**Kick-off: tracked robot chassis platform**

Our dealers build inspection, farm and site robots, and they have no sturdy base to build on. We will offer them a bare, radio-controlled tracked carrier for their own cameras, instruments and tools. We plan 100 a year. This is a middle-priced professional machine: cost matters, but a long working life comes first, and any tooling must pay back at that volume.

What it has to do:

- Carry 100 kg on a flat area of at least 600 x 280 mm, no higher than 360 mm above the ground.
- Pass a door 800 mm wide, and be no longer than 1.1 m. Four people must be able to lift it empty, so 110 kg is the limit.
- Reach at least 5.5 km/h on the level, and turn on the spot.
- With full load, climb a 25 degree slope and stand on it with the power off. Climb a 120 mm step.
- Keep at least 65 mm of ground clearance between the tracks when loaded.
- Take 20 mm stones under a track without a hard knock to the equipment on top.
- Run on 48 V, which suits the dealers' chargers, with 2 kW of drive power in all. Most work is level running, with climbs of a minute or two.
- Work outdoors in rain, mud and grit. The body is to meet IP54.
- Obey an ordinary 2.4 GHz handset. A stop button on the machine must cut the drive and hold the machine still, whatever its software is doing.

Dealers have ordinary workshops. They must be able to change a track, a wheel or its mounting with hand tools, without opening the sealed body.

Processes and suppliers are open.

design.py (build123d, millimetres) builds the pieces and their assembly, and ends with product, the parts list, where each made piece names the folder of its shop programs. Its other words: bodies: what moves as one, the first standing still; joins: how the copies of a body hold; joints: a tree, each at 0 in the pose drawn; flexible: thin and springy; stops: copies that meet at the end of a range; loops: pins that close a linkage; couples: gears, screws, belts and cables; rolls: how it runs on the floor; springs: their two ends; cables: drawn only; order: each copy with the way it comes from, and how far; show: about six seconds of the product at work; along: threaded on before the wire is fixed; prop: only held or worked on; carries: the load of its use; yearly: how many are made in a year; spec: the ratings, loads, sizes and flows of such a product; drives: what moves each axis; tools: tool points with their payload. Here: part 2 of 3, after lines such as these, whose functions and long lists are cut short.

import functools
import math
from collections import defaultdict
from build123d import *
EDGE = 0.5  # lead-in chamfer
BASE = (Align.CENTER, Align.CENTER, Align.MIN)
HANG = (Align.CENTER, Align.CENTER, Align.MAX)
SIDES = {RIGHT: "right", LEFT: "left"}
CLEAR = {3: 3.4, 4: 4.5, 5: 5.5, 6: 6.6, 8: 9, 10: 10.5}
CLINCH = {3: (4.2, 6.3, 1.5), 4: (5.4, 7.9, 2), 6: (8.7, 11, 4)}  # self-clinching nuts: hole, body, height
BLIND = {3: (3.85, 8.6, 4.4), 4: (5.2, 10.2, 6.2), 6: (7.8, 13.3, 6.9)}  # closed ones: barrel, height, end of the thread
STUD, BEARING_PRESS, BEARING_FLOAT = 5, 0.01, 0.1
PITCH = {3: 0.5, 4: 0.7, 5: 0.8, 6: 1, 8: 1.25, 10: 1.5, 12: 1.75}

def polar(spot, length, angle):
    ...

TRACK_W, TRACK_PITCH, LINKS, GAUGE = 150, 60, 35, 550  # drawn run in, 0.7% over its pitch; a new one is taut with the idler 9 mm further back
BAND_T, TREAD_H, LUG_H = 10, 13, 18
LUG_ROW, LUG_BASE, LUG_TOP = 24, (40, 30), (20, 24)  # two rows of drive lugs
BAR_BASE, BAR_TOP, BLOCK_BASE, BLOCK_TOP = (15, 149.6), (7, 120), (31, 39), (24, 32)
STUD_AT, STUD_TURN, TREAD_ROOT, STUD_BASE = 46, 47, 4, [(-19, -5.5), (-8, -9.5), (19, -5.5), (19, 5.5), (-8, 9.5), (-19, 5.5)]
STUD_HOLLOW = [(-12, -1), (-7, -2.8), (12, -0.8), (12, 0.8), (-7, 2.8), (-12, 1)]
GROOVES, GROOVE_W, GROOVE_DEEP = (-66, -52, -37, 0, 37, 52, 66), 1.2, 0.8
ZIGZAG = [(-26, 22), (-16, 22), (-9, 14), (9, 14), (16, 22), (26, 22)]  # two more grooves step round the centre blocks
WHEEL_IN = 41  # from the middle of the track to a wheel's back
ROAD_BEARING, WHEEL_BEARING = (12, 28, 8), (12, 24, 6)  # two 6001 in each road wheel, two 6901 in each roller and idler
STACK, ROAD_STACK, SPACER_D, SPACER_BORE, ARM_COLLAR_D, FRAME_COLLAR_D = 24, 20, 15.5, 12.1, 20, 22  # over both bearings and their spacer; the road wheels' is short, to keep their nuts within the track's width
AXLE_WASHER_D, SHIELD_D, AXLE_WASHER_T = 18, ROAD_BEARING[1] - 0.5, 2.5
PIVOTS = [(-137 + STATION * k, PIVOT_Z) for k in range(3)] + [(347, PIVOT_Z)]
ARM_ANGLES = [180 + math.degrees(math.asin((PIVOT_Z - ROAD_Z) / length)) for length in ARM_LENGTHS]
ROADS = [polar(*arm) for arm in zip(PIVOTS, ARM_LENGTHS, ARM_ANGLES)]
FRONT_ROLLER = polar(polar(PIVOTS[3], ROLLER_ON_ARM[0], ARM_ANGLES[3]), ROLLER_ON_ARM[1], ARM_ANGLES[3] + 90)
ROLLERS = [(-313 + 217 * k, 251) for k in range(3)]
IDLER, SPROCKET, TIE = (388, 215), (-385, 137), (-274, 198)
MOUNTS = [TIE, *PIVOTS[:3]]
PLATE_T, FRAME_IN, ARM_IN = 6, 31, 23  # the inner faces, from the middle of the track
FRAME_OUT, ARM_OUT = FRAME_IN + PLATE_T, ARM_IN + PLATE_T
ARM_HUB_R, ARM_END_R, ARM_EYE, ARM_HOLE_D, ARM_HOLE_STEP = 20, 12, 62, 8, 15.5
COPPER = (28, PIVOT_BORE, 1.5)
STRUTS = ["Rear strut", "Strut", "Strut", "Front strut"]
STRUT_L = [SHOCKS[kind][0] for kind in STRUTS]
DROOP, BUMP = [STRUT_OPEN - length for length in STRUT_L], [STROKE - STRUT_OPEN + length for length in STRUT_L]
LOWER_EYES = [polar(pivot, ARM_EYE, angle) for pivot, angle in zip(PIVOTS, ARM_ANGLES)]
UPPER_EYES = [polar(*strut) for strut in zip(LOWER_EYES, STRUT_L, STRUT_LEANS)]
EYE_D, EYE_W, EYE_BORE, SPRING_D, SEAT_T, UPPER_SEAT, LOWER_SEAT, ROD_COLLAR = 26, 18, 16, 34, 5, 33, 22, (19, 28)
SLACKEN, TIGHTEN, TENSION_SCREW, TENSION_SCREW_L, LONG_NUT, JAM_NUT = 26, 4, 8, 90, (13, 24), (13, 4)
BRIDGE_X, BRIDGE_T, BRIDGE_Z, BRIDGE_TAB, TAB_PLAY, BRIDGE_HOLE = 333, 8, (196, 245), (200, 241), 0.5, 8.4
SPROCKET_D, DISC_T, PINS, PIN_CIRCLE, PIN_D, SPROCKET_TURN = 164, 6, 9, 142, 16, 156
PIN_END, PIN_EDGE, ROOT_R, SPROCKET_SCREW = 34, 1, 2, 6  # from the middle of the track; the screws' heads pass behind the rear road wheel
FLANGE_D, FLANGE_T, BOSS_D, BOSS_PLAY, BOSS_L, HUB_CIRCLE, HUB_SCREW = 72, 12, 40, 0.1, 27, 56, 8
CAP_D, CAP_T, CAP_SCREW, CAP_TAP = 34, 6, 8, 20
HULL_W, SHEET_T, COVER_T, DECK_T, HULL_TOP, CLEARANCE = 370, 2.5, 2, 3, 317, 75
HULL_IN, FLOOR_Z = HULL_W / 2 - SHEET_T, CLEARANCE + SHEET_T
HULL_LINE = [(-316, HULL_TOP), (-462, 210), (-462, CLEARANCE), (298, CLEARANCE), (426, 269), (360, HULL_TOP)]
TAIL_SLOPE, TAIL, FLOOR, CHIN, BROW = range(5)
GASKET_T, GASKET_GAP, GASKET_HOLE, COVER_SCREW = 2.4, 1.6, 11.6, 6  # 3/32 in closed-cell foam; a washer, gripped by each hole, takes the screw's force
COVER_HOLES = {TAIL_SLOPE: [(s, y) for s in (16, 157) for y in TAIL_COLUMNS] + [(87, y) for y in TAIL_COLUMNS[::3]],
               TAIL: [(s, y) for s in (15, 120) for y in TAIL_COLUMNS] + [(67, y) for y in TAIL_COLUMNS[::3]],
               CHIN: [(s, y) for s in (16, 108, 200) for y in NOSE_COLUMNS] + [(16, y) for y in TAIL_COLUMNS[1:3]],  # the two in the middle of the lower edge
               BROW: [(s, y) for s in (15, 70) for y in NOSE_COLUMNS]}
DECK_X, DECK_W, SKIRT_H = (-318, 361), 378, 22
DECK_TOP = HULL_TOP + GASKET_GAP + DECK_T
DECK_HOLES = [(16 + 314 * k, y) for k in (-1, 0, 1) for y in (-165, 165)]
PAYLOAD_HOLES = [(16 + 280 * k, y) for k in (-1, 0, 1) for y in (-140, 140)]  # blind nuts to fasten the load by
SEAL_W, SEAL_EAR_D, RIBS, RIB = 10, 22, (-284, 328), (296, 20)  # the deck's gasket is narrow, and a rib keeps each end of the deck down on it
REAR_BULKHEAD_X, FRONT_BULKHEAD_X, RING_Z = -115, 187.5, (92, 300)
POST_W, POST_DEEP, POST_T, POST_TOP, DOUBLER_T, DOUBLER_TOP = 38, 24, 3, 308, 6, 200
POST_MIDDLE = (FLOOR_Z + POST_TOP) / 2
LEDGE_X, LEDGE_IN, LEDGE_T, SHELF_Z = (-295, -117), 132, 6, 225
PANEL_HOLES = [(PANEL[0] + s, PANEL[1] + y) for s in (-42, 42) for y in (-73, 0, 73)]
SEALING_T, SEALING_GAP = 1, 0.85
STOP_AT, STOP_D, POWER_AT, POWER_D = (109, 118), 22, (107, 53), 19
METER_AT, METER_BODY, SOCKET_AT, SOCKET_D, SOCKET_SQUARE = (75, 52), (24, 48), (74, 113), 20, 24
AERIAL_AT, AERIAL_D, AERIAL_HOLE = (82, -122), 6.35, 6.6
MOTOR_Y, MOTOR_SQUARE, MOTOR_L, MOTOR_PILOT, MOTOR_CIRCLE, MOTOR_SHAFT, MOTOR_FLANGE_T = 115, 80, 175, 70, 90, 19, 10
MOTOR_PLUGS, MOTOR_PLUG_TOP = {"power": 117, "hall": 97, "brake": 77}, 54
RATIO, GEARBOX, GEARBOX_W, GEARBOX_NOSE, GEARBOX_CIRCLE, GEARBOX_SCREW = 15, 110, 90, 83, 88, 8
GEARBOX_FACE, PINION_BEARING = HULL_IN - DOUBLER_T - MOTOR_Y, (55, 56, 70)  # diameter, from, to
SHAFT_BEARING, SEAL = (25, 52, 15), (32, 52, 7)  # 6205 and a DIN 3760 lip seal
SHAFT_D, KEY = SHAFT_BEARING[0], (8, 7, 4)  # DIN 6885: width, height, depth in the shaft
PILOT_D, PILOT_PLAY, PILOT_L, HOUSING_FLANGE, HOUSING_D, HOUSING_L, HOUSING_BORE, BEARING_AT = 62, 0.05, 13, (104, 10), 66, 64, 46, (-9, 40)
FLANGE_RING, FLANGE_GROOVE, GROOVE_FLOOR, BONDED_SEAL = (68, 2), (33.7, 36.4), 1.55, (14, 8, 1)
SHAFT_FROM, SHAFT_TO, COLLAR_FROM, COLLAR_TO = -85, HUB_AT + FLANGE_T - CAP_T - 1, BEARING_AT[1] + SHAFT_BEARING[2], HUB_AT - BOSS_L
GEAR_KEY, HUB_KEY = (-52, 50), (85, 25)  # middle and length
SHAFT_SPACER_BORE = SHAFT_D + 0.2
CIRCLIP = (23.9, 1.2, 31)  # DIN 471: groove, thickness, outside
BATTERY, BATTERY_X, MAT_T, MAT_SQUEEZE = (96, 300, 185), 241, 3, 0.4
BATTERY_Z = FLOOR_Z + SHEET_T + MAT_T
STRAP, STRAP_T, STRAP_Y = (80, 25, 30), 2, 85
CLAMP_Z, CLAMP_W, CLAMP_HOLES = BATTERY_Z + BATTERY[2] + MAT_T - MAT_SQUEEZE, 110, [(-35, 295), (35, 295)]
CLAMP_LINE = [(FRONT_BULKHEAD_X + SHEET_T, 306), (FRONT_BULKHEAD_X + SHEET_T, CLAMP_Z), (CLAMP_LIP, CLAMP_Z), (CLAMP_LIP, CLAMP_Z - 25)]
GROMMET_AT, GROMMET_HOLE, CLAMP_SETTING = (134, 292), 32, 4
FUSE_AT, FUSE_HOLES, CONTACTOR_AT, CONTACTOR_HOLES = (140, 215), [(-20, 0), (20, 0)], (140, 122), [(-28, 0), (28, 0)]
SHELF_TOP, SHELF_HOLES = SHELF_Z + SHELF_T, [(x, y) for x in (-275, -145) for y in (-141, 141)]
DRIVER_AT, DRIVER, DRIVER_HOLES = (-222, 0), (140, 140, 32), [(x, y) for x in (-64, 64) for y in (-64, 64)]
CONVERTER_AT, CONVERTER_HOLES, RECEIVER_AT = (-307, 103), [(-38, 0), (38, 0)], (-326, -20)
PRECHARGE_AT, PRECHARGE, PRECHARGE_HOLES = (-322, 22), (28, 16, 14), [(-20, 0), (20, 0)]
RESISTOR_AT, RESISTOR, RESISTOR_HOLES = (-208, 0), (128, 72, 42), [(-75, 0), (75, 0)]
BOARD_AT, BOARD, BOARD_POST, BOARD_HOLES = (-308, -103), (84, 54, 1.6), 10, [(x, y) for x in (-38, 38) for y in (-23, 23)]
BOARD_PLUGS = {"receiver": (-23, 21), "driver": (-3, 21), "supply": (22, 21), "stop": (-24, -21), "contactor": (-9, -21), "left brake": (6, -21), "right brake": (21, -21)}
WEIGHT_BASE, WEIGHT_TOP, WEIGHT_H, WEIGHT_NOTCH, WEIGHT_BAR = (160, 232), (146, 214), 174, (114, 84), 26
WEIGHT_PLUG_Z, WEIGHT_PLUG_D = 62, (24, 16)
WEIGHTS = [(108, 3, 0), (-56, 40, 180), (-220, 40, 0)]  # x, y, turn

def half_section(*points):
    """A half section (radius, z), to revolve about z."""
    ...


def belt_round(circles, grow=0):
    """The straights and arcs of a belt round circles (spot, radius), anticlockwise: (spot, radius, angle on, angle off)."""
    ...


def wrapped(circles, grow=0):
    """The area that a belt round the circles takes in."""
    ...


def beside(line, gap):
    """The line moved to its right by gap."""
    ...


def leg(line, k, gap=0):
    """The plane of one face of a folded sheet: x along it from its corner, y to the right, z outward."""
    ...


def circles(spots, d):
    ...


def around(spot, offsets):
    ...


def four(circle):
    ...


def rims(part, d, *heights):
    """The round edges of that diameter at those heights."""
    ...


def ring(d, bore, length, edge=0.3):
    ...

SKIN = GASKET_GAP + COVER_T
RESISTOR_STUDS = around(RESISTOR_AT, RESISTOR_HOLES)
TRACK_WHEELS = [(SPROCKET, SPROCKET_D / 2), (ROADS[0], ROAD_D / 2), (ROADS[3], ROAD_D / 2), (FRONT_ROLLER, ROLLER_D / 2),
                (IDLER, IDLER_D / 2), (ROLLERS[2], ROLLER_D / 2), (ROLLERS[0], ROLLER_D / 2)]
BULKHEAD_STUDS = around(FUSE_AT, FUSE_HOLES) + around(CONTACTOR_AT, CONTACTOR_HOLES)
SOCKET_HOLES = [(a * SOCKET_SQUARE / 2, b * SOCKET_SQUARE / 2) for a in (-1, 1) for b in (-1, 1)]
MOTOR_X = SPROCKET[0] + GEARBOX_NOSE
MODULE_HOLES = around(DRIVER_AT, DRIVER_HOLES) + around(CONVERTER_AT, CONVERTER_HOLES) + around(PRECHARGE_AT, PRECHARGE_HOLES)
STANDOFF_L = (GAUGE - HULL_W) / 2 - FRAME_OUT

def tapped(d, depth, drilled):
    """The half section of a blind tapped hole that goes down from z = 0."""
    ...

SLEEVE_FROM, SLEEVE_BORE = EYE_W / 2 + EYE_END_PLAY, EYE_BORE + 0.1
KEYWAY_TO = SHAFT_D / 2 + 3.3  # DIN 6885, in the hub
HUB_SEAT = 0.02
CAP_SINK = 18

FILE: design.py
def make_shaft_cap():
    """On both ends of each output shaft, and behind each front pivot."""
    with BuildPart() as part:
        Cylinder(CAP_D / 2, CAP_T, align=BASE)
        chamfer(rims(part, CAP_D, 0, CAP_T), EDGE)
        with Locations((0, 0, CAP_T)):
            CounterSinkHole(CLEAR[CAP_SCREW] / 2, CAP_SINK / 2, counter_sink_angle=90)  # ISO 10642 M8
    return part.part


def key_seat(middle, length):
    with BuildSketch(Plane.YZ.offset(SHAFT_D / 2 - KEY[2])) as shape:
        with Locations((0, middle)):
            SlotOverall(length, KEY[0], rotation=90)
    return shape.sketch


CIRCLIP_GROOVE = CIRCLIP[1] + 0.1


def make_output_shaft():
    """z = 0 is the hull's outside. The seal runs on the collar; collar and circlip hold the two bearings."""
    with BuildPart() as part:
        for d, start, end in ((SHAFT_D - HUB_SEAT, SHAFT_FROM, BEARING_AT[0]), (SHAFT_D + BEARING_PRESS / 2, BEARING_AT[0], COLLAR_FROM), (SEAL[0], COLLAR_FROM, COLLAR_TO), (SHAFT_D - HUB_SEAT, COLLAR_TO, SHAFT_TO)):
            with Locations((0, 0, start)):
                Cylinder(d / 2, end - start, align=BASE)
        chamfer(rims(part, SHAFT_D - HUB_SEAT, SHAFT_FROM, SHAFT_TO) + rims(part, SEAL[0], COLLAR_TO), 1)
        with Locations((0, 0, BEARING_AT[0] - CIRCLIP_GROOVE)):
            add(ring(SEAL[0], CIRCLIP[0], CIRCLIP_GROOVE, 0), mode=Mode.SUBTRACT)
        for seat in (GEAR_KEY, HUB_KEY):
            extrude(key_seat(*seat), KEY[1], mode=Mode.SUBTRACT)
        for end in (Pos(0, 0, SHAFT_TO), Pos(0, 0, SHAFT_FROM) * Rot(180, 0, 0)):
            revolve(end * tapped(CAP_SCREW, CAP_TAP, CAP_TAP + 4), mode=Mode.SUBTRACT)
    return part.part


def make_shaft_spacer():
    return ring(SEAL[0], SHAFT_SPACER_BORE, BEARING_AT[1] - BEARING_AT[0] - SHAFT_BEARING[2])


def make_bearing_housing():
    """z = 0 is the hull's outside; the pilot passes the wall and centres the gearbox."""
    seat, inner, outer = (SHAFT_BEARING[1] - BEARING_PRESS) / 2, BEARING_AT[0] + SHAFT_BEARING[2] + BEARING_FLOAT, BEARING_AT[1]
    pilot = (PILOT_D - PILOT_PLAY) / 2
    with BuildPart() as part:
        revolve(half_section((seat, -PILOT_L), (pilot, -PILOT_L), (pilot, 0), (HOUSING_FLANGE[0] / 2, 0), (HOUSING_FLANGE[0] / 2, HOUSING_FLANGE[1]),
                             (HOUSING_D / 2, HOUSING_FLANGE[1]), (HOUSING_D / 2, HOUSING_L), (seat, HOUSING_L), (seat, outer), (HOUSING_BORE / 2, outer), (HOUSING_BORE / 2, inner), (seat, inner)))
        chamfer(rims(part, 2 * seat, -PILOT_L, HOUSING_L) + rims(part, 2 * pilot, -PILOT_L) + rims(part, HOUSING_D, HOUSING_L) + rims(part, *HOUSING_FLANGE), EDGE)
        extrude(circles(four(GEARBOX_CIRCLE), CLEAR[GEARBOX_SCREW]), HOUSING_FLANGE[1], mode=Mode.SUBTRACT)
        add(ring(2 * FLANGE_GROOVE[1], 2 * FLANGE_GROOVE[0], GROOVE_FLOOR, 0), mode=Mode.SUBTRACT)
    return part.part


# ---------------------------------------------------------------- bought units

def track_stations(start):
    """The place and outward angle of each link on the track's inside, evenly spaced along its cord."""
    arcs = belt_round(TRACK_WHEELS, BAND_T / 2)
    runs = []
    for (spot, r, on, off), (after, r_after, on_after, _) in zip(arcs, arcs[1:] + arcs[:1]):
        runs += [(math.radians(off - on) * r, spot, r, on, 1), (math.dist(polar(spot, r, off), polar(after, r_after, on_after)), spot, r, off, 0)]
    length = sum(run[0] for run in runs)
    first = math.radians((SPROCKET_TURN + 180 / PINS - arcs[0][2]) % 360) * arcs[0][1]
    for k in range(LINKS):
        s = (first + (k + start) * length / LINKS) % length
        for run, spot, r, angle, curved in runs:
            if s <= run:
                angle += curved * math.degrees(s / r)
                yield Location((*polar(polar(spot, r - BAND_T / 2, angle), s * (1 - curved), angle + 90), 0), (0, 0, angle - 90))
                break
            s -= run


def block(base, top, root, height):
    """A tapered block that stands on y = root; base and top are (along, across)."""
    with BuildPart() as part:
        with Locations((0, root, 0)):
            inset = [(b - t) / 2 for b, t in zip(base, top)]
            Wedge(base[0], height, base[1], *inset, base[0] - inset[0], base[1] - inset[1], align=(Align.CENTER, Align.MIN, Align.CENTER))
    return part.part


def make_track():
    """Its own x and y are the chassis' x and z. Cross bars with a centre block, slanted studs between them, two rows of lugs inside."""
    crown = Plane.XZ.offset(-BAND_T - TREAD_H)
    with BuildPart() as bar:
        add([block(BAR_BASE, BAR_TOP, BAND_T - 1.5, TREAD_H + 1.5), block(BLOCK_BASE, BLOCK_TOP, BAND_T - TREAD_ROOT, TREAD_H + TREAD_ROOT)])
        with BuildSketch(crown):
            Rectangle(2, BAR_TOP[1] - 8)
            with GridLocations(15, 0, 2, 1):
                Rectangle(2.5, BLOCK_TOP[1] - 8)
        extrude(amount=1, mode=Mode.SUBTRACT)
    with BuildPart() as stud:
        with BuildSketch(Plane.XZ.offset(TREAD_ROOT - BAND_T)):
            Polygon(*STUD_BASE, align=None)
        extrude(amount=-TREAD_H - TREAD_ROOT, taper=10)
        with BuildSketch(crown):
            Polygon(*STUD_HOLLOW, align=None)
        extrude(amount=1, mode=Mode.SUBTRACT)
    studs = [Pos(0, 0, way * STUD_AT) * Rot(0, way * STUD_TURN, 0) * stud.part for way in (-1, 1)]
    lugs = [Pos(0, 0, way * LUG_ROW) * Rot(0, 0, 180) * block(LUG_BASE, LUG_TOP, -1, LUG_H + 1) for way in (-1, 1)]
    blocks = [place * shape for start, shapes in ((0, lugs), (0.5, [bar.part]), (0, studs)) for place in track_stations(start) for shape in shapes]
    blocks = [split(shape, Plane.ZX, mode=Mode.PRIVATE) if shape.bounding_box(optimal=False).min.Y < -0.01 else shape for shape in blocks]  # the floor presses these flat
    outside, groove_floor, inside = (wrapped(TRACK_WHEELS, grow) for grow in (BAND_T, BAND_T - GROOVE_DEEP, 0))
    skin = wrapped(TRACK_WHEELS, BAND_T + 1) - groove_floor
    with BuildPart() as zigzag:
        with BuildSketch(Plane.XZ):
            Polygon(*beside(ZIGZAG, GROOVE_W / 2), *beside(ZIGZAG, -GROOVE_W / 2)[::-1], align=None)
            mirror(about=Plane.XZ)
        extrude(amount=-BAND_T - 2)
    with BuildPart() as grooves:
        add([place * zigzag.part for place in track_stations(0)])
        extrude(skin, TRACK_W / 2, both=True, mode=Mode.INTERSECT)
        for z in GROOVES:
            extrude(Pos(0, 0, z) * skin, GROOVE_W / 2, both=True)
    with BuildPart() as part:
        extrude(outside - inside, TRACK_W / 2, both=True)
        add(grooves.part, mode=Mode.SUBTRACT)
        add(blocks, clean=False)
    return part.part


def make_gearbox_case():
    """Output along z, toward the wall; input along x."""
    with BuildPart() as part:
        with BuildSketch():
            RectangleRounded(GEARBOX, GEARBOX, 16)
        extrude(amount=GEARBOX_W / 2, both=True)
        Cylinder(GEARBOX / 2 - 1, GEARBOX_FACE, align=BASE)
        with BuildSketch(Plane.YZ):
            RectangleRounded(MOTOR_SQUARE, MOTOR_SQUARE, 5)
        extrude(amount=GEARBOX_NOSE)
        Hole(20.05)
        with Locations((0, 0, 6)):
            Cylinder(45, 40, mode=Mode.SUBTRACT)
        extrude(Plane.XY.offset(GEARBOX_FACE) * circles([(0, 0)], PILOT_D), -8, mode=Mode.SUBTRACT)
        extrude(Plane.XY.offset(GEARBOX_FACE) * circles(four(GEARBOX_CIRCLE), GEARBOX_SCREW), -18, mode=Mode.SUBTRACT)
        nose = Plane.YZ.offset(GEARBOX_NOSE)
        extrude(nose * circles([(0, 0)], 35.1), 20 - GEARBOX_NOSE, mode=Mode.SUBTRACT)
        extrude(Plane.YZ.offset(PINION_BEARING[1] - 0.05) * circles([(0, 0)], PINION_BEARING[0] + 0.1), PINION_BEARING[2] - PINION_BEARING[1] + 0.1, mode=Mode.SUBTRACT)
        extrude(nose * circles([(0, 0)], MOTOR_PILOT + 0.05), -4, mode=Mode.SUBTRACT)
        extrude(nose * circles(four(MOTOR_CIRCLE), 6), -15, mode=Mode.SUBTRACT)
        chamfer(rims(part, PILOT_D, GEARBOX_FACE), 1)
    return part.part


def make_gearbox_output():
    """Hollow, with a step that the shaft's inner cap retains."""
    step, mouth = HULL_W / 2 - MOTOR_Y + SHAFT_FROM + 0.2, CAP_D / 2 + 0.5
    with BuildPart() as part:
        revolve(half_section((SHAFT_D / 2, step), (mouth, step), (mouth, 5 - GEARBOX_W / 2), (20, 5 - GEARBOX_W / 2), (20, 14), (44, 14), (44, 25.9), (20, 25.9), (20, 55), (SHAFT_D / 2, 55)))
        chamfer(rims(part, SHAFT_D, 55), 1)
        Box(KEYWAY_TO, KEY[0], 120, align=(Align.MIN, Align.CENTER, Align.CENTER), mode=Mode.SUBTRACT)
    return part.part


def make_gearbox_plug():
    """Shuts the inner end of the hollow output."""
    with BuildPart() as part:
        revolve(half_section((0, -2), (23, -2), (23, 0), (20.07, 0), (20.07, 3.5), (19.6, 4), (18.5, 4), (18.5, 0), (0, 0)))
    return part.part


def make_gearbox_input():
    """Along z from the output's axis; it runs in the unit's own bearing, and its keyed hub takes the motor's shaft."""
    with BuildPart() as part:
        revolve(half_section((0, 22), (13, 22), (13, 46), (17.5, 46), (17.5, GEARBOX_NOSE - 5), (MOTOR_SHAFT / 2, GEARBOX_NOSE - 5), (MOTOR_SHAFT / 2, 50), (0, 50)))
        with Locations((0, 0, PINION_BEARING[1])):
            add(ring(PINION_BEARING[0], 30, PINION_BEARING[2] - PINION_BEARING[1], 0))
        chamfer(rims(part, MOTOR_SHAFT, GEARBOX_NOSE - 5), 1)
        with Locations((MOTOR_SHAFT / 2, 0, 50)):
            Box(5.6, 6, 40, align=BASE, mode=Mode.SUBTRACT)
    return part.part


def make_motor_case():
    """The flange's face is at z = 0 and the body runs along z; its plugs stand toward x."""
    with BuildPart() as part:
        with BuildSketch():
            RectangleRounded(MOTOR_SQUARE, MOTOR_SQUARE, 5)
            add(circles(four(MOTOR_CIRCLE), CLEAR[6]), mode=Mode.SUBTRACT)
        extrude(amount=MOTOR_FLANGE_T)
        with BuildSketch(Plane.XY.offset(MOTOR_FLANGE_T)) as body:
            Rectangle(MOTOR_SQUARE, MOTOR_SQUARE)
            chamfer(body.vertices(), 27)
        extrude(amount=MOTOR_L - MOTOR_FLANGE_T)
        Cylinder(MOTOR_PILOT / 2, 3, align=HANG)
        for name, z in MOTOR_PLUGS.items():
            with Locations((MOTOR_PLUG_TOP / 2, 0, z)):
                Box(MOTOR_PLUG_TOP, 20, 18 if name == "power" else 12)
        revolve(half_section((0, -3), (10.05, -3), (10.05, 20), (24.5, 20), (24.5, 120), (10.05, 120), (10.05, 160), (0, 160)), mode=Mode.SUBTRACT)
    return part.part


def make_motor_rotor():
    with BuildPart() as part:
        revolve(half_section((0, -32), (MOTOR_SHAFT / 2, -32), (MOTOR_SHAFT / 2, -3), (10, -3), (10, 20.1), (24, 20.1), (24, 119.9), (10, 119.9), (10, 159), (0, 159)))
        with Locations((MOTOR_SHAFT / 2, 0, -30)):
            Box(5, 6, 22, align=BASE)
    return part.part


BATTERY_PLUG_X, BATTERY_PLUG_TOP = 235, 305


def make_battery():
    """With its plug and two lifting straps."""
    length, width, high = STRAP
    with BuildPart() as part:
        Box(*BATTERY, align=BASE)
        fillet(part.edges(), 4)
        with BuildSketch(*[Plane.XZ.offset(side * STRAP_Y) for side in SIDES]):
            with Locations((0, BATTERY[2])):
                RectangleRounded(length, 2 * high, high / 2)
                RectangleRounded(length - 2 * STRAP_T, 2 * (high - STRAP_T), high / 2 - STRAP_T, mode=Mode.SUBTRACT)
        extrude(amount=width / 2, both=True)
        with Locations((BATTERY_PLUG_X + 18 - BATTERY_X, GROMMET_AT[0] - 1, BATTERY[2] - 5)):
            Box(36, 26, BATTERY_PLUG_TOP - BATTERY_Z - BATTERY[2] + 5, align=BASE)
    return part.part


def flanged_box(size, holes, screw, flange=3):
    """A module on a flange with its screw holes."""
    reach = [2 * max(abs(hole[k]) for hole in holes) + 12 for k in (0, 1)]
    with BuildPart() as part:
        Box(*size, align=BASE)
        fillet(part.edges().group_by(Axis.Z)[-1], 2)
        Box(max(reach[0], size[0]), max(reach[1], size[1]), flange, align=BASE)
        extrude(Plane.XY.offset(flange) * circles(holes, 2 * screw + 4), size[2], mode=Mode.SUBTRACT)
        extrude(circles(holes, CLEAR[screw]), flange, mode=Mode.SUBTRACT)
    return part.part


FUSE_SIZE, CONTACTOR_SIZE, MOULDED_FLANGE, CONVERTER_SIZE, RECEIVER_SIZE = (26, 80, 38), (42, 62, 55), 4, (64, 50, 22), (26, 45, 14)


def make_receiver():
    with BuildPart() as part:
        Box(*RECEIVER_SIZE, align=BASE)
        fillet(part.edges().filter_by(Axis.Z), 3)
    return part.part


def make_grommet():
    r = GROMMET_HOLE / 2
    with BuildPart() as part:
        revolve(half_section((r - 3, -1.5), (r + 1.2, -1.5), (r + 1.2, 0), (r, 0), (r, SHEET_T), (r + 2.5, SHEET_T), (r + 2.5, SHEET_T + 1.5), (r - 3, SHEET_T + 1.5)))
    return part.part


STOP_DEEP, POWER_DEEP, SOCKET_DEEP, METER_DEEP, AERIAL_DEEP = 42, 34, 34, 16, 16


def make_stop_button():
    """Panel parts stand on the panel's face at z = 0."""
    with BuildPart() as part:
        revolve(half_section((0, -STOP_DEEP), (10, -STOP_DEEP), (10, -14), (STOP_D / 2, -14), (STOP_D / 2, 0), (13, 0), (13, 4), (8, 5), (8, 11), (14.5, 12), (14.5, 18), (12, 21), (0, 22)))
    return part.part


def make_power_button():
    with BuildPart() as part:
        revolve(half_section((0, -POWER_DEEP), (8.5, -POWER_DEEP), (8.5, -14), (POWER_D / 2, -14), (POWER_D / 2, 0), (11, 0), (11, 1), (9.5, 2), (7.5, 2), (7.5, 1.5), (7, 1.5), (7, 2.3), (0, 2.3)))
    return part.part


def panel_nut(d, flats, height):
    with BuildPart() as part:
        with BuildSketch():
            RegularPolygon(flats / 2, 6, major_radius=False)
            Circle(d / 2, mode=Mode.SUBTRACT)
        extrude(amount=height)
    return part.part


def make_meter():
    with BuildPart() as part:
        Box(*METER_BODY, METER_DEEP, align=HANG)
        Box(METER_BODY[0] + 6, METER_BODY[1] + 8, 2.5, align=BASE)
        with Locations((0, 0, 2.5)):
            Box(METER_BODY[0] - 1, METER_BODY[1] - 3, 1, align=HANG, mode=Mode.SUBTRACT)
    return part.part


def make_charging_socket():
    """With its rubber cap on, and the cord that keeps the cap."""
    with BuildPart() as part:
        with BuildSketch():
            RectangleRounded(SOCKET_SQUARE + 8, SOCKET_SQUARE + 8, 4)
            add(circles(SOCKET_HOLES, CLEAR[3]), mode=Mode.SUBTRACT)
        extrude(amount=2)
        revolve(half_section((0, -SOCKET_DEEP), (SOCKET_D / 2, -SOCKET_DEEP), (SOCKET_D / 2, 2), (12, 2), (12, 6), (13.5, 6), (13.5, 15), (12.5, 16), (3, 16), (3, 19), (0, 19)))
        with BuildLine() as cord:
            FilletPolyline((0, 0, 18), (0, 0, 32), (-15, 0, 32), (-15, 0, 1), radius=7)
        with BuildSketch(Plane.XY.offset(18)):
            Circle(0.8)
        sweep(path=cord.line)
    return part.part


def make_socket_gasket():
    with BuildPart() as part:
        with BuildSketch():
            RectangleRounded(SOCKET_SQUARE + 8, SOCKET_SQUARE + 8, 4)
            Circle(SOCKET_D / 2, mode=Mode.SUBTRACT)
            add(circles(SOCKET_HOLES, CLEAR[3]), mode=Mode.SUBTRACT)
        extrude(amount=SEALING_T)
    return part.part


def make_aerial_socket():
    """Its hexagon lies under the cover, at z = 0."""
    with BuildPart() as part:
        Cylinder(AERIAL_D / 2, 13, align=BASE)
        Cylinder(3, AERIAL_DEEP, align=HANG)
        with BuildSketch():
            RegularPolygon(5.5, 6, major_radius=False)
        extrude(amount=-2)
        with Locations((0, 0, 13)):
            Hole(2.3, 2)
    return part.part


def make_test_weight():
    with BuildPart() as part:
        with BuildSketch():
            RectangleRounded(*WEIGHT_BASE, 8)
        with BuildSketch(Plane.XY.offset(WEIGHT_H)):
            RectangleRounded(*WEIGHT_TOP, 8)
        loft()
        chamfer(part.edges().group_by(Axis.Z)[-1], 4)
        with BuildSketch(Plane.YZ):
            with Locations((0, WEIGHT_H)):
                RectangleRounded(WEIGHT_NOTCH[0], 2 * WEIGHT_NOTCH[1], 8)
        extrude(amount=WEIGHT_BASE[0], both=True, mode=Mode.SUBTRACT)
        with Locations((0, 0, WEIGHT_H - WEIGHT_BAR + 6)):
            Cylinder(WEIGHT_BAR / 2, WEIGHT_NOTCH[0] + 10, rotation=(90, 0, 0))
        with BuildSketch(Plane.XZ.offset(-WEIGHT_BASE[1] / 2)):  # the plug of its adjusting cavity
            with Locations((0, WEIGHT_PLUG_Z)):
                Circle(WEIGHT_PLUG_D[0] / 2)
                Circle(WEIGHT_PLUG_D[1] / 2, mode=Mode.SUBTRACT)
        extrude(amount=6, mode=Mode.SUBTRACT)
    return part.part


# ---------------------------------------------------------------- standard parts

HEADS = {"cap": {6: (10, 6, 5), 8: (13, 8, 6), 10: (16, 10, 8)}, "button": {3: (5.7, 1.65, 2), 4: (7.6, 2.2, 2.5), 5: (9.5, 2.75, 3), 6: (10.5, 3.3, 4), 8: (14, 4.4, 5)}, "sunk": {8: (17.9, 0, 5)}}
NUTS = {5: (8, 4.7, 6.2), 8: (13, 6.8, 9.2), 10: (16, 8.4, 11.4)}
WASHER = (12, 6.4, 1.6)  # M6


def screw(kind, d, length):
    across, high, key = HEADS[kind][d]
    r = across / 2
    head = {"cap": [(d / 2, 0), (r, 0), (r, 0.9 * high), (r - 0.09 * high, high)], "sunk": [(d / 2, d / 2 - r), (r, 0)],
            "button": [(d / 2, 0), (r, 0), (r, 0.15 * high), (0.9 * r, 0.4 * high), (0.7 * r, 0.76 * high), (0.47 * r, high)]}[kind]
    with BuildPart() as part:
        revolve(half_section((0, -length), (d / 2 - 0.5, -length), (d / 2, 0.5 - length), *head, (0, high)))
        with BuildSketch(Plane.XY.offset(high)):
            RegularPolygon(key / 2, 6, major_radius=False)
        extrude(amount=-(0.55 * high or 3), mode=Mode.SUBTRACT)
    return part.part


def make_tension_screw():
    with BuildPart() as part:
        Cylinder(TENSION_SCREW / 2, TENSION_SCREW_L, align=HANG)
        with BuildSketch():
            RegularPolygon(NUTS[TENSION_SCREW][0] / 2, 6, major_radius=False)
        extrude(amount=5.3)
    return part.part


def lock_nut(d):
    flats, hexagon, high = NUTS[d]
    with BuildPart() as part:
        add(panel_nut(d, flats, hexagon))
        revolve(half_section((d / 2, hexagon), (0.47 * flats, hexagon), (0.47 * flats, high - 1), (0.4 * flats, high), (d / 2, high)))
    return part.part


def clinch_nut(d):
    hole, body, high = CLINCH[d]
    with BuildPart() as part:
        revolve(half_section((d / 2, -0.9), (hole / 2, -0.9), (hole / 2, 0), (body / 2, 0), (body / 2, high), (d / 2, high)))
    return part.part


def blind_nut(d):
    """The serrated ring and undercut that lock it in the sheet are left off."""
    (hole, body, high), (barrel, top, threaded) = CLINCH[d], BLIND[d]
    with BuildPart() as part:
        revolve(half_section((0, -0.9), (hole / 2, -0.9), (hole / 2, 0), (body / 2, 0), (body / 2, high), (barrel / 2, high), (barrel / 2, top), (0, top)))
        with Locations((0, 0, -0.9)):
            Cylinder(d / 2, threaded + 0.9, align=BASE, mode=Mode.SUBTRACT)
    return part.part


def o_ring(bore, cord):
    with BuildPart() as part:
        Torus((bore + cord) / 2, cord / 2)
    return part.part


def make_stud():
    with BuildPart() as part:
        Cylinder(STUD / 2, 16, align=BASE)
        chamfer(rims(part, STUD, 16), 0.6)
    return part.part


def bearing_inner(bore, outside, width):
    return ring(bore + 0.32 * (outside - bore), bore, width, 0)


def bearing_outer(bore, outside, width):
    """With its two seals, which lie 0.3 below the faces."""
    lip, band = (bore + 0.32 * (outside - bore)) / 2 + 0.04, (bore + 0.7 * (outside - bore)) / 2
    with BuildPart() as part:
        revolve(half_section((lip, 0.3), (band, 0.3), (band, 0), (outside / 2, 0), (outside / 2, width), (band, width), (band, width - 0.3), (lip, width - 0.3)))
    return part.part


def make_shaft_seal():
    bore, outside, width = SEAL[0] / 2, SEAL[1] / 2, SEAL[2]
    with BuildPart() as part:
        revolve(half_section((outside, 0), (outside, width), (bore + 0.5, width), (bore - 0.2, 2), (bore + 1.5, 1), (bore + 2.5, width - 2), (outside - 2, width - 2), (outside - 2, 0)))
    return part.part

def make_circlip():
    with BuildPart() as part:
        add(ring(CIRCLIP[2], CIRCLIP[0], CIRCLIP[1], 0))
        with Locations((CIRCLIP[2] / 2, 0)):
            Box(10, 3, 5, mode=Mode.SUBTRACT)
    return part.part


def key(length):
    with BuildPart() as part:
        extrude(key_seat(0, length), KEY[1])
    return part.part


# ---------------------------------------------------------------- where each copy goes, and in which order

# Pivot pins are drawn up to 40 N m, their front screws to 18, and axle nuts to 15 against a key in the axle's socket; all bear on bare metal.
# The pivots' journals are greased; screws without a lock nut get threadlocker.
places, bodies = defaultdict(list), defaultdict(list)
joins, joints, stops, loops, couples, springs, drives, order = ([] for _ in range(8))
UP, DOWN, AHEAD, BACK = (0, 0, 1), (0, 0, -1), (1, 0, 0), (-1, 0, 0)


def fit(piece, place, body="hull"):
    """Adds a copy of the piece, and gives its name."""
    places[piece].append(place.location if isinstance(place, Plane) else place)
    name = f"{piece}-{len(places[piece])}"
    bodies[body].append(name)
    return name


def put(copies, way=None, travel=40, **more):
    step = {"put": [copies] if isinstance(copies, str) else list(copies)} | more
    return step | {"from": list(way), "travel": travel} if way else step


def group(name, *steps):
    order.append({"group": name, "steps": list(steps)})
    return "@" + name


def lane(side, spot, u, out=1, turn=0):
    """On the axis through spot, u outboard of a track's middle; z points outboard, or inboard if out is -1."""
    x, z = polar((0, 0), 1, turn)
    return Plane((spot[0], side * (GAUGE / 2 + u), spot[1]), (x, 0, z), (0, side * out, 0))


def upright(y, spot=(0, 0), turn=0):
    """For a plate that is drawn in the side view."""
    x, z = polar((0, 0), 1, turn)
    return Plane((spot[0], y, spot[1]), (x, 0, z), (0, -1, 0))


def point(side, spot):
    return [spot[0], side * GAUGE / 2, spot[1]]


def hinge(name, on, at, axis=(0, 1, 0), **more):
    joints.append({"name": name, "type": "hinge", "on": on, "moves": name, "at": list(at), "axis": list(axis)} | more)


def clinched(piece, sheet, face, spots):
    """Presses a nut into each spot of a plane that faces away from the sheet, or a stud if the plane faces into it, and gives the step."""
    copies = [fit(piece, face.location * Pos(*spot)) for spot in spots]
    joins.extend([copy, sheet, "press"] for copy in copies)
    return put(copies, tuple(-face.z_dir), 18) if piece == "Stud" else put(copies, tuple(face.z_dir), 8)


def behind(plane, spots):
    """The same plane seen from its back, and the spots on it."""
    return Plane(plane.origin, plane.x_dir, -plane.z_dir), [(x, -y) for x, y in spots]


def hull():
    bottom = fit("Hull bottom", Location())
    inner = [fit("Rear bulkhead", Plane.YZ.offset(REAR_BULKHEAD_X)), fit("Front bulkhead", Plane.YZ.offset(FRONT_BULKHEAD_X))]
    tray = fit("Battery tray", Pos(BATTERY_X, 0, FLOOR_Z) * Rot(0, 0, 90))
    rim = fit("Deck frame", Pos(0, 0, HULL_TOP - SHEET_T))
    nuts = [clinched("Cover nut", bottom, *behind(leg(HULL_LINE, face, -SHEET_T), spots)) for face, spots in COVER_HOLES.items()]
    studded = group("front bulkhead", put(inner[1]), clinched("Stud", inner[1], *behind(Plane.YZ.offset(FRONT_BULKHEAD_X + SHEET_T), BULKHEAD_STUDS)))
    framed = group("deck frame", put(rim), clinched("Cover nut", rim, *behind(Plane.XY.offset(HULL_TOP - SHEET_T), DECK_HOLES)))
    studs = clinched("Stud", bottom, Plane.XY.offset(CLEARANCE), RESISTOR_STUDS)
    steps = [put(bottom), *nuts, studs, put(tray, UP, 260), put([inner[0], studded], UP, 260)]
    joins.extend([bottom, copy, "weld"] for copy in (*inner, tray))  # MAG fillets; the seams round the sides, the standoffs and the deck frame are continuous
    for side, name in SIDES.items():
        wall = fit("Hull side", upright(side * (HULL_IN + SHEET_T / 2)))
        doubler = fit("Drive plate", upright(side * (HULL_IN - DOUBLER_T / 2)))  # bolted to the wall by the gearbox's four holes while it is welded
        standoffs = [fit("Standoff", lane(side, spot, -FRAME_OUT - STANDOFF_L)) for spot in MOUNTS]
        posts = [fit("Wall post", Plane((x, side * HULL_IN, POST_MIDDLE), (side, 0, 0), (0, -side, 0))) for x, _ in MOUNTS]
        ledge = fit("Shelf ledge", Plane((0, 0, SHELF_Z - LEDGE_T / 2), AHEAD, (0, 0, side)))
        joins.extend([wall, copy, "weld"] for copy in (doubler, *standoffs, *posts, ledge, bottom, *inner, rim))
        joins.extend([post, copy, "weld"] for post, standoff in zip(posts, standoffs) for copy in (standoff, bottom))
        built = group(f"{name} wall", put(wall), put(standoffs, (0, side, 0)), put([doubler, *posts], (0, -side, 0)), put(ledge, (0, -side, 0)))
        steps.append(put(built, (0, side, 0), 70))
    joins.extend([rim, copy, "weld"] for copy in (*inner, bottom))
    order.extend(steps + [put(framed, UP)])


def wheel(side, face, piece, name, spot, on, turn, from_plate):
    """What goes on one end of an axle, in turn: collar, wheel with its bearings, washer and nut."""
    at = lambda u, out=face: lane(side, spot, face * u, out, turn)
    way, name, road = (0, side * face, 0), f"{SIDES[side]} {'outer' if face > 0 else 'inner'} {name}", piece == "Road wheel"
    bearing, width, stack, between = ("Road bearing", ROAD_BEARING[2], ROAD_STACK, "Road spacer") if road else ("Wheel bearing", WHEEL_BEARING[2], STACK, "Bearing spacer")
    rim = fit(piece, at(WHEEL_IN), name)
    back, front = ([fit(f"{bearing} inner ring", at(u), on), fit(f"{bearing} outer ring", at(u), name)] for u in (WHEEL_IN, WHEEL_IN + stack - width))
    spacer = fit(between, at(WHEEL_IN + width), on)
    joins.extend([rings[1], rim, "press"] for rings in (back, front))
    hinge(name, on, at(WHEEL_IN).origin)
    couples.append({"follows": name, "drive": f"{SIDES[side]} drive", "between": [rim, f"{'Outer' if face > 0 else 'Inner'} sprocket-{1 + (side > 0)}"], "belt": f"Track-{1 + (side > 0)}"})
    built = group(name, put(rim), put(back, (0, -side * face, 0), 12), put(spacer, way, 25), put(front, way, 20))
    stepped, nut_at = piece == "Idler" and face < 0, WHEEL_IN + stack + AXLE_WASHER_T
    collar = None if stepped else fit("Arm collar" if from_plate == ARM_OUT else "Frame collar", at(from_plate), on)
    washer = fit("Hub shield", at(nut_at, -face), on) if road else fit("Axle washer", at(WHEEL_IN + STACK), on)
    return collar, built, washer, fit("Axle nut", at(nut_at), on)


def arm_swing(k, stroke):
    """How far arm k turns up when its strut grows by stroke."""
    reach = math.dist(PIVOTS[k], UPPER_EYES[k])
    opening = lambda length: math.degrees(math.acos((reach ** 2 + ARM_EYE ** 2 - length ** 2) / (2 * reach * ARM_EYE)))
    return opening(STRUT_L[k]) - opening(STRUT_L[k] + stroke)


def strut(side, k, arm_name):
    kind, name, slide = STRUTS[k], f"{SIDES[side]} strut {k + 1}", f"{SIDES[side]} strut rod {k + 1}"
    upper, lower = Vector(point(side, UPPER_EYES[k])), Vector(point(side, LOWER_EYES[k]))
    down = (lower - upper).normalized()
    along = lambda start, way, s=0: Plane(start + way * s, Vector(0, 1, 0).cross(way), way)
    body, rod = fit(f"{kind} body", along(upper, down), name), fit(f"{kind} rod", along(lower, -down), slide)
    spring = fit(f"{kind} spring", along(upper, down, UPPER_SEAT), slide)
    hinge(name, "hull", upper)
    joints.append({"name": slide, "type": "slide", "on": name, "moves": slide, "at": list(upper), "axis": list(down), "range": [-BUMP[k], DROOP[k]]})
    loops.append({"between": [slide, arm_name], "at": list(lower), "axis": [0, 1, 0]})
    springs.append({"copy": spring, "from": [name, list(upper + down * UPPER_SEAT)], "to": [slide, list(lower - down * LOWER_SEAT)]})
    stops.extend({"joint": arm_name, "at": arm_swing(k, stroke), "between": [body, rod]} for stroke in (-BUMP[k], DROOP[k]))
    return [body, rod, spring]


def side_frame(side):
    """Two plates round the arms, struts and axles; four pivot pins carry it on the hull, and come out from outside."""
    name, out, inward = SIDES[side], (0, side, 0), (0, -side, 0)
    across = lambda u: side * (GAUGE / 2 + u)
    inner, outer = fit("Inner plate", upright(across(-FRAME_IN - PLATE_T / 2))), fit("Outer plate", upright(across(FRAME_IN + PLATE_T / 2)))
    axles = [fit("Roller axle", lane(side, spot, 0)) for spot in ROLLERS]
    pins = [fit("Frame pin" if k in (0, 3) else "Frame peg", lane(side, eye, 0)) for k, eye in enumerate(UPPER_EYES)]
    tie = fit("Pivot sleeve", lane(side, TIE, 0))
    sleeves = [fit("Frame sleeve", lane(side, eye, SLEEVE_FROM)) for eye in UPPER_EYES]
    screws = {face: [fit("Strut screw", lane(side, eye, face * FRAME_OUT, face)) for eye in UPPER_EYES[::3]] for face in (-1, 1)}
    carried = [("Roller", f"roller {k + 1}", spot, "hull", 90, FRAME_OUT) for k, spot in enumerate(ROLLERS)]

    slide, turned = f"{name} tension", f"{name} tension screw"
    facing = lambda x, way: Plane((x, across(0), IDLER[1]), (0, 1, 0), way)
    bridge, bolt = fit("Tension bridge", facing(BRIDGE_X, AHEAD)), fit("Tension screw", facing(BRIDGE_X - 0.05 - LONG_NUT[1], BACK), turned)
    long_nut = fit("Long nut", facing(BRIDGE_X - 0.05, BACK), turned)  # locked under the head, it brings the hexagon into the front window, behind the idler's rim
    jammed = [fit("Tension nut", facing(BRIDGE_X + BRIDGE_T + 0.05 + k * JAM_NUT[1], AHEAD), turned) for k in range(2)]  # locked together, they are the screw's thrust collar
    idler_axle = fit("Idler axle", lane(side, IDLER, 0), slide)
    lead = PITCH[TENSION_SCREW] / 360
    hinge(turned, "hull", point(side, IDLER), BACK, range=[-SLACKEN / lead, TIGHTEN / lead])
    joints.append({"name": slide, "type": "slide", "on": "hull", "moves": slide, "at": point(side, IDLER), "axis": list(AHEAD), "range": [-SLACKEN, TIGHTEN], "holds_by": [bolt, idler_axle]})  # the axle's outer nut is eased to set it
    couples.append({"follows": slide, "drive": turned, "ratio": lead, "between": [idler_axle, bolt]})
    stops.extend({"joint": slide, "at": end, "between": [idler_axle, outer]} for end in (-SLACKEN, TIGHTEN))
    adjuster = group(f"{name} adjuster", put(bolt), put(long_nut, AHEAD, 95))
    tensioner = group(f"{name} tensioner", put(bridge), put(adjuster, BACK, 80), *(put(nut, AHEAD, 70) for nut in jammed), put(idler_axle, AHEAD, 40))
    carried.append(("Idler", "idler", IDLER, slide, 48, FRAME_OUT))

    arms = []
    for k, (pivot, angle) in enumerate(zip(PIVOTS, ARM_ANGLES)):
        body = f"{name} arm {k + 1}"
        hinge(body, "hull", point(side, pivot), range=[arm_swing(k, DROOP[k]), arm_swing(k, -BUMP[k])], holds_by="load")  # between the ground's load and its strut
        plate = {face: fit("Swing arm" if k < 3 else "Front arm", upright(across(face * (ARM_IN + PLATE_T / 2)), pivot, angle), body) for face in (-1, 1)}
        bush = {face: fit("Pivot bush", lane(side, pivot, face * ARM_IN, face), body) for face in (-1, 1)}
        held = {face: fit("Strut screw", lane(side, LOWER_EYES[k], face * ARM_OUT, face), body) for face in (-1, 1)}
        joins.extend([bush[face], plate[face], "press"] for face in (-1, 1))
        spots = [ROADS[k], FRONT_ROLLER][:1 + (k == 3)]
        between = [fit(piece, lane(side, spot, 0), body) for piece, spot in zip(("Arm axle", "Front roller axle"), spots)] + [fit("Arm pin", lane(side, LOWER_EYES[k], 0), body)]
        sleeve, spring = fit("Arm sleeve", lane(side, LOWER_EYES[k], SLEEVE_FROM), body), strut(side, k, body)
        top = group(f"{body} outer plate", put(plate[1]), put(bush[1], out, 10))
        arms.append(group(body, put(plate[-1]), put(bush[-1], inward, 10), put(between, out, 65), put(held[-1], inward, 20), put(spring, out), put(sleeve, out, 20), put(top, out, 65), put(held[1], out, 20),
                          put(fit("Pivot sleeve", lane(side, pivot, 0)), out, 75)))
        carried.append(("Road wheel", f"road wheel {k + 1}", ROADS[k], body, (12, 28, 50, 42)[k], ARM_OUT))
    carried.append(("Roller", "front roller", FRONT_ROLLER, body, 0, ARM_OUT))

    *washers, front_washer = [fit("Pivot washer", lane(side, spot, FRAME_OUT)) for spot in (*MOUNTS, PIVOTS[3])]
    pivots = [fit("Pivot pin", lane(side, spot, FRAME_OUT + COPPER[2])) for spot in MOUNTS]
    front = [put(front_washer, out, 10), put(fit("Front pivot pin", lane(side, PIVOTS[3], FRAME_OUT + COPPER[2])), out, 80),
             put(fit("Shaft cap", lane(side, PIVOTS[3], -FRAME_OUT, -1)), inward, 10), put(fit("Front pivot screw", lane(side, PIVOTS[3], -FRAME_OUT - CAP_T, -1)), inward, 25)]
    wheels = {face: [put(filter(None, copies), (0, side * face, 0), 60) for copies in zip(*[wheel(side, face, *each) for each in carried])] for face in (-1, 1)}
    frame = group(f"{name} frame", put(inner), put([*axles, *pins, tie], out, 55), put(screws[-1], inward, 20), put(tensioner, out, 55), put(arms, out, 120),
                  put(sleeves, out, 35), put(outer, out, 55), put(screws[1], out, 20), *front, *wheels[-1])
    order.extend([put(frame, out, 60), put(washers, out, 10), put(pivots, out, 115)])
    return wheels[1]


def track_drive(side):
    """Motor, right-angle gearbox, and output shaft in its own bearings."""
    name, out, inward = SIDES[side], (0, side, 0), (0, -side, 0)
    drive, rotor_body = f"{name} drive", f"{name} rotor"
    shaft_at = lambda z, way=1, turn=SPROCKET_TURN: lane(side, SPROCKET, z - (GAUGE - HULL_W) / 2, way, turn)
    motor_at = lambda x: Plane((x, side * MOTOR_Y, SPROCKET[1]), UP, AHEAD)
    hinge(drive, "hull", point(side, SPROCKET))
    hinge(rotor_body, "hull", motor_at(MOTOR_X).origin, AHEAD)

    case, output = fit("Gearbox case", shaft_at(MOTOR_Y - HULL_W / 2, turn=0)), fit("Gearbox output", shaft_at(MOTOR_Y - HULL_W / 2), drive)
    pinion = fit("Gearbox input", motor_at(SPROCKET[0]), rotor_body)
    motor, rotor = fit("Motor case", motor_at(MOTOR_X)), fit("Motor rotor", motor_at(MOTOR_X), rotor_body)
    motor_screws = [fit("Motor screw", motor_at(MOTOR_X + MOTOR_FLANGE_T).location * Pos(*spot)) for spot in four(MOTOR_CIRCLE)]
    couples.append({"follows": rotor_body, "drive": drive, "ratio": -side * RATIO, "between": [pinion, output], "unit": True})
    drives.append({"joint": drive, "by": [motor, rotor], "rated": 43, "peak": 100, "speed": 3000 * 6 / RATIO, "brake": True})

    housing, shaft = fit("Bearing housing", shaft_at(0, turn=0)), fit("Output shaft", shaft_at(0), drive)
    back, front = ([fit("Shaft bearing inner ring", shaft_at(z), drive), fit("Shaft bearing outer ring", shaft_at(z))] for z in BEARING_AT)
    spacer, clip = fit("Shaft spacer", shaft_at(BEARING_AT[0] + SHAFT_BEARING[2]), drive), fit("Circlip", shaft_at(BEARING_AT[0] - CIRCLIP[1]), drive)
    seal = fit("Shaft seal", shaft_at(HOUSING_L - SEAL[2] - EDGE))
    keys = [fit("Gearbox key", shaft_at(GEAR_KEY[0]), drive), fit("Hub key", shaft_at(HUB_KEY[0]), drive)]
    screw_seals, flange_screws = ([fit(piece, shaft_at(HOUSING_FLANGE[1] + z, turn=0).location * Pos(*spot)) for spot in four(GEARBOX_CIRCLE)]
                                  for piece, z in (("Bonded seal", 0), ("Housing screw", BONDED_SEAL[2])))
    joins.extend([[seal, housing, "press"], *([bearing[1], housing, "press"] for bearing in (back, front)), *([bearing[0], shaft, "press"] for bearing in (back, front))])
    radial = tuple(shaft_at(0).x_dir)
    unit = group(f"{name} output unit", put(housing), put(back, inward, 25), put(spacer, out, 65), put(front, out, 30), put(shaft, out, 155), put(clip, inward, 90), put(seal, out, 50), put(keys, radial, 15),
                 put(fit("Flange ring", shaft_at(GROOVE_FLOOR / 2)), inward, 90))
    retainer = [fit("Shaft cap", shaft_at(SHAFT_FROM, -1), drive), fit("Cap screw", shaft_at(SHAFT_FROM - CAP_T, -1), drive),
                fit("Gearbox plug", shaft_at(MOTOR_Y - (GEARBOX_W + HULL_W) / 2))]
    joins.append([retainer[-1], case, "press"])
    through_bay, through_hatch = [[250, 0, 0], [0, -side * 30, 0], [0, 0, 240]], [[0, -side * 60, 0], [0, 0, 220]]
    onto_shaft = [[0, -side * 80, 0], [0, 0, 12], [390, 0, 0], [0, 0, 240]]  # the shaft carries the gearbox, and the sprocket's end turns it to find each keyway
    order.extend([put(unit, out, 190), put([case, output, pinion], path=onto_shaft), put(screw_seals, out, 10), put(flange_screws, out, 40),
                  *(put(copy, path=through_hatch) for copy in retainer), put([motor, rotor], path=through_bay), put(motor_screws, path=through_bay)])


def sprocket(side):
    """The track is laid round the sprocket, and with the idler drawn back the two slide on together, before the outer wheels."""
    name, out, inward = SIDES[side], (0, side, 0), (0, -side, 0)
    drive, face = f"{name} drive", DISC_T
    at = lambda u, way=1, spot=SPROCKET: lane(side, spot, u, way, SPROCKET_TURN)
    spots = [polar(SPROCKET, PIN_CIRCLE / 2, SPROCKET_TURN + 360 / PINS * k) for k in range(PINS)]
    hub, outer, inner = fit("Sprocket hub", at(face), drive), fit("Outer sprocket", at(0), drive), fit("Inner sprocket", at(0, -1), drive)
    hub_screws = [fit("Hub screw", at(face + FLANGE_T).location * Pos(*spot), drive) for spot in four(HUB_CIRCLE)]
    pin_screws = [fit("Pin screw", at(PIN_END, 1, spot), drive) for spot in spots]
    built = group(f"{name} sprocket", put(hub), put(outer, inward, 65), put(inner, inward, 30), put(hub_screws, out, 35), put(pin_screws, out, 55),
                  put(fit("Track", upright(side * GAUGE / 2)), in_place="wound"))
    return [put(built, out, 160), put(fit("Shaft cap", at(face + FLANGE_T - CAP_T), drive), out, 10), put(fit("Cap screw", at(face + FLANGE_T), drive), out, 25)]


def electrics():
    resistor = fit("Brake resistor", Pos(*RESISTOR_AT, FLOOR_Z))  # the floor cools it
    order.extend([put(resistor, UP, 260), put([fit("Stud nut", Pos(*spot, FLOOR_Z + 3)) for spot in RESISTOR_STUDS], UP, 260)])
    on_shelf = lambda spot, z=0: Pos(*spot, SHELF_TOP + z)
    shelf, receiver = fit("Shelf", Pos(0, 0, SHELF_Z)), fit("Receiver", on_shelf(RECEIVER_AT))
    posts = [fit("Board post", Pos(*spot, SHELF_Z)) for spot in around(BOARD_AT, BOARD_HOLES)]
    joins.extend([[receiver, shelf, "glue"], *([post, shelf, "press"] for post in posts)])  # the receiver sits on double-sided foam tape
    built = group("electronics", put(shelf), put(posts, DOWN, 15), clinched("Module nut", shelf, *behind(Plane.XY.offset(SHELF_Z), MODULE_HOLES)),
                  put([fit("Motor driver", on_shelf(DRIVER_AT)), fit("Converter", on_shelf(CONVERTER_AT)), fit("Precharge resistor", on_shelf(PRECHARGE_AT)), receiver], UP),
                  put([fit("Panel screw", on_shelf(spot, 3)) for spot in MODULE_HOLES], UP), put(fit("Control board", Pos(*BOARD_AT, SHELF_Z + BOARD_POST)), UP),
                  put([fit("Board screw", Pos(*spot, SHELF_Z + BOARD_POST + BOARD[2])) for spot in around(BOARD_AT, BOARD_HOLES)], UP, 10))
    order.extend([put(built, path=[[0, 0, 6], [265, 0, 0], [0, 0, 110]]), put([fit("Shelf screw", on_shelf(spot)) for spot in SHELF_HOLES], UP, 15)])

    on_wall = lambda spot, z=0: Plane((FRONT_BULKHEAD_X - z, *spot), (0, 1, 0), BACK)
    through_bay = [[-60, 0, 0], [0, -60, 0], [0, 0, 240]]
    order.extend([put([fit("Fuse holder", on_wall(FUSE_AT)), fit("Contactor", on_wall(CONTACTOR_AT))], path=through_bay),
                  put([fit("Stud nut", on_wall(spot, MOULDED_FLANGE)) for spot in BULKHEAD_STUDS], path=through_bay)])
    mats = [fit("Battery mat", Pos(BATTERY_X, y, BATTERY_Z - MAT_T)) for y in (-85, 85)]
    battery, top_mat = fit("Battery", Pos(BATTERY_X, 0, BATTERY_Z)), fit("Battery mat", Pos(BATTERY_X, 0, BATTERY_Z + BATTERY[2] - MAT_SQUEEZE))
    backing = [fit("Battery mat", on_wall((side * 107, 168), -SHEET_T - MAT_T)) for side in SIDES]
    clamp = fit("Battery clamp", Location())
    joins.extend([[top_mat, clamp, "glue"], *([mat, "Battery tray-1", "glue"] for mat in mats), *([mat, "Front bulkhead-1", "glue"] for mat in backing)])
    padded = group("clamp", put(clamp), clinched("Clamp nut", clamp, Plane.YZ.offset(CLAMP_LINE[0][0] + SHEET_T), CLAMP_HOLES), put(top_mat, DOWN))
    order.extend([put(mats, UP, 250), put(backing, path=[[10, 0, 0], [0, 0, 220]]), put(battery, UP, 250), put(padded, UP, 80),
                  put([fit("Clamp screw", on_wall(spot)) for spot in CLAMP_HOLES], path=[[-40, 0, 0], [0, 0, 40]]),
                  put(fit("Grommet", on_wall(GROMMET_AT, -SHEET_T)), BACK, 10), put(fit("Grommet", Plane.YZ.offset(REAR_BULKHEAD_X).location * Pos(*GROMMET_AT)), AHEAD, 25)])


def on_face(face, spot, height):
    return leg(HULL_LINE, face, height).location * Pos(*spot)


PANEL_FACE, SEAL_SINK = SKIN + COVER_T, (SEALING_T - SEALING_GAP) / 2
FITTINGS = PANEL_FACE + SEALING_GAP


def covers():
    normal = {face: tuple(leg(HULL_LINE, face).z_dir) for face in COVER_HOLES}
    up, down, flip = normal[TAIL_SLOPE], tuple(-v for v in normal[TAIL_SLOPE]), Rot(180, 0, 0)
    slope = lambda spot, height=PANEL_FACE: on_face(TAIL_SLOPE, spot, height)
    plate, meter = fit("Switch plate", slope((0, 0), SKIN)), fit("Battery meter", slope(METER_AT))
    fittings, socket_holes = {"Stop button": STOP_AT, "Power button": POWER_AT, "Charging socket": SOCKET_AT}, around(SOCKET_AT, SOCKET_HOLES)
    panel = group("switch panel", put(plate), clinched("Socket nut", plate, *behind(leg(HULL_LINE, TAIL_SLOPE, SKIN), socket_holes)),
                  put([fit(f"{piece} seal", slope(spot, PANEL_FACE - SEAL_SINK)) for piece, spot in fittings.items()], up, 10),
                  put([meter] + [fit(piece, slope(spot, FITTINGS)) for piece, spot in fittings.items()], up, 50),
                  put([fit("Stop button nut", slope(STOP_AT, SKIN) * flip), fit("Power button nut", slope(POWER_AT, SKIN) * flip)], down, 45),
                  put([fit("Socket screw", slope(spot, FITTINGS + 2)) for spot in socket_holes], up, 20))
    sheet = fit("Slope cover", slope((0, 0), GASKET_GAP))
    joins.extend([[meter, plate, "glue"], [plate, sheet, "glue"]])  # both are bedded in sealant
    cover = group("slope cover", put(sheet), clinched("Panel nut", sheet, *behind(leg(HULL_LINE, TAIL_SLOPE, GASKET_GAP), PANEL_HOLES)),
                  put(fit("Aerial seal", slope(AERIAL_AT, GASKET_GAP + SEAL_SINK - SEALING_T)), down, 10),
                  put(panel, up, 50), put([fit("Panel screw", slope(spot)) for spot in PANEL_HOLES], up, 12),
                  put(fit("Aerial socket", slope(AERIAL_AT, GASKET_GAP - SEALING_GAP)), down, 20), put(fit("Aerial nut", slope(AERIAL_AT, SKIN)), up, 15))
    for face, piece in ((TAIL_SLOPE, "Slope gasket"), (TAIL, "Tail gasket"), (CHIN, "Nose gasket")):
        joins.append([fit(piece, leg(HULL_LINE, face)), "Hull bottom-1", "glue"])
        order.extend([put(joins[-1][0], normal[face], 10), put([fit("Gasket stop", on_face(face, spot, 0)) for spot in COVER_HOLES[face]], normal[face], 10)])
    order.extend([put(cover, up, 50), put(fit("Tail cover", leg(HULL_LINE, TAIL, GASKET_GAP)), BACK, 20), put(fit("Nose cover", Location()), AHEAD, 80)])
    for face in (TAIL_SLOPE, TAIL):
        order.append(put([fit("Cover screw", on_face(face, spot, SKIN)) for spot in COVER_HOLES[face]], normal[face], 15))
    for face, skin in ((BROW, COVER_T), (CHIN, SKIN)):
        for piece, height in (("Nose washer", skin), ("Nose screw", skin + WASHER[2])):
            order.append(put([fit(piece, on_face(face, spot, height)) for spot in COVER_HOLES[face]], normal[face], 15))
    deck = fit("Deck", Pos(sum(DECK_X) / 2, 0, DECK_TOP) * Rot(0, 0, 90))
    ribs = [fit("Deck rib", Plane.YZ.offset(x).location * Pos(0, DECK_TOP - DECK_T)) for x in RIBS]
    joins.extend([deck, rib, "weld"] for rib in ribs)  # TIG stitches
    joins.append([fit("Deck gasket", Pos(0, 0, HULL_TOP)), "Deck frame-1", "glue"])
    order.extend([put("Deck gasket-1", UP, 10), put([fit("Gasket stop", Pos(*spot, HULL_TOP)) for spot in DECK_HOLES], UP, 10),
                  put(group("deck", put(deck), put(ribs, DOWN), clinched("Payload nut", deck, *behind(Plane.XY.offset(DECK_TOP - DECK_T), PAYLOAD_HOLES))), UP), put([fit("Cover screw", Pos(*spot, DECK_TOP)) for spot in DECK_HOLES], UP, 15)])


hull()
for each in SIDES:
    outer_wheels = side_frame(each)
    track_drive(each)
    order.extend([*sprocket(each), *outer_wheels])
electrics()
covers()
load = [fit("Test weight", Pos(x, y, DECK_TOP) * Rot(0, 0, turn)) for x, y, turn in WEIGHTS]
joins.extend([weight, "Deck-1", "rests"] for weight in load)
order.append(put(load, UP))


# ---------------------------------------------------------------- wiring

def lead(d, colour, *corners):
    """A cable along straight runs, with its corners rounded to a little over three diameters."""
    corners = [Vector(c) for c in corners]
    ways = [(b - a).normalized() for a, b in zip(corners, corners[1:])]
    through = [(corners[0], ways[0])]
    for corner, before, after in zip(corners[1:], ways, ways[1:]):
        back = 3.3 * d * math.tan(math.radians(before.get_angle(after)) / 2)
        through += [(corner - before * back, before), (corner + after * back, after)]
    return {"d": d, "finish": colour + " rubber", "through": [["hull", list(at), list(way)] for at, way in through + [(corners[-1], ways[-1])]]}


def behind_panel(spot, depth, aside):
    """A terminal at the side of a part in the tail slope."""
    return on_face(TAIL_SLOPE, (spot[0], spot[1] + aside), PANEL_FACE - depth).position


def at_y(p, y):
    return (p.X, y, p.Z)


def plug(name, height=None):
    """A socket of the control board, or a place above it."""
    return (*around(BOARD_AT, [BOARD_PLUGS[name]])[0], height or SHELF_Z + BOARD_POST + BOARD[2])


def motor_lead(side, name, height=SPROCKET[1] + MOTOR_PLUG_TOP):
    return (MOTOR_X + MOTOR_PLUGS[name], side * MOTOR_Y, height)
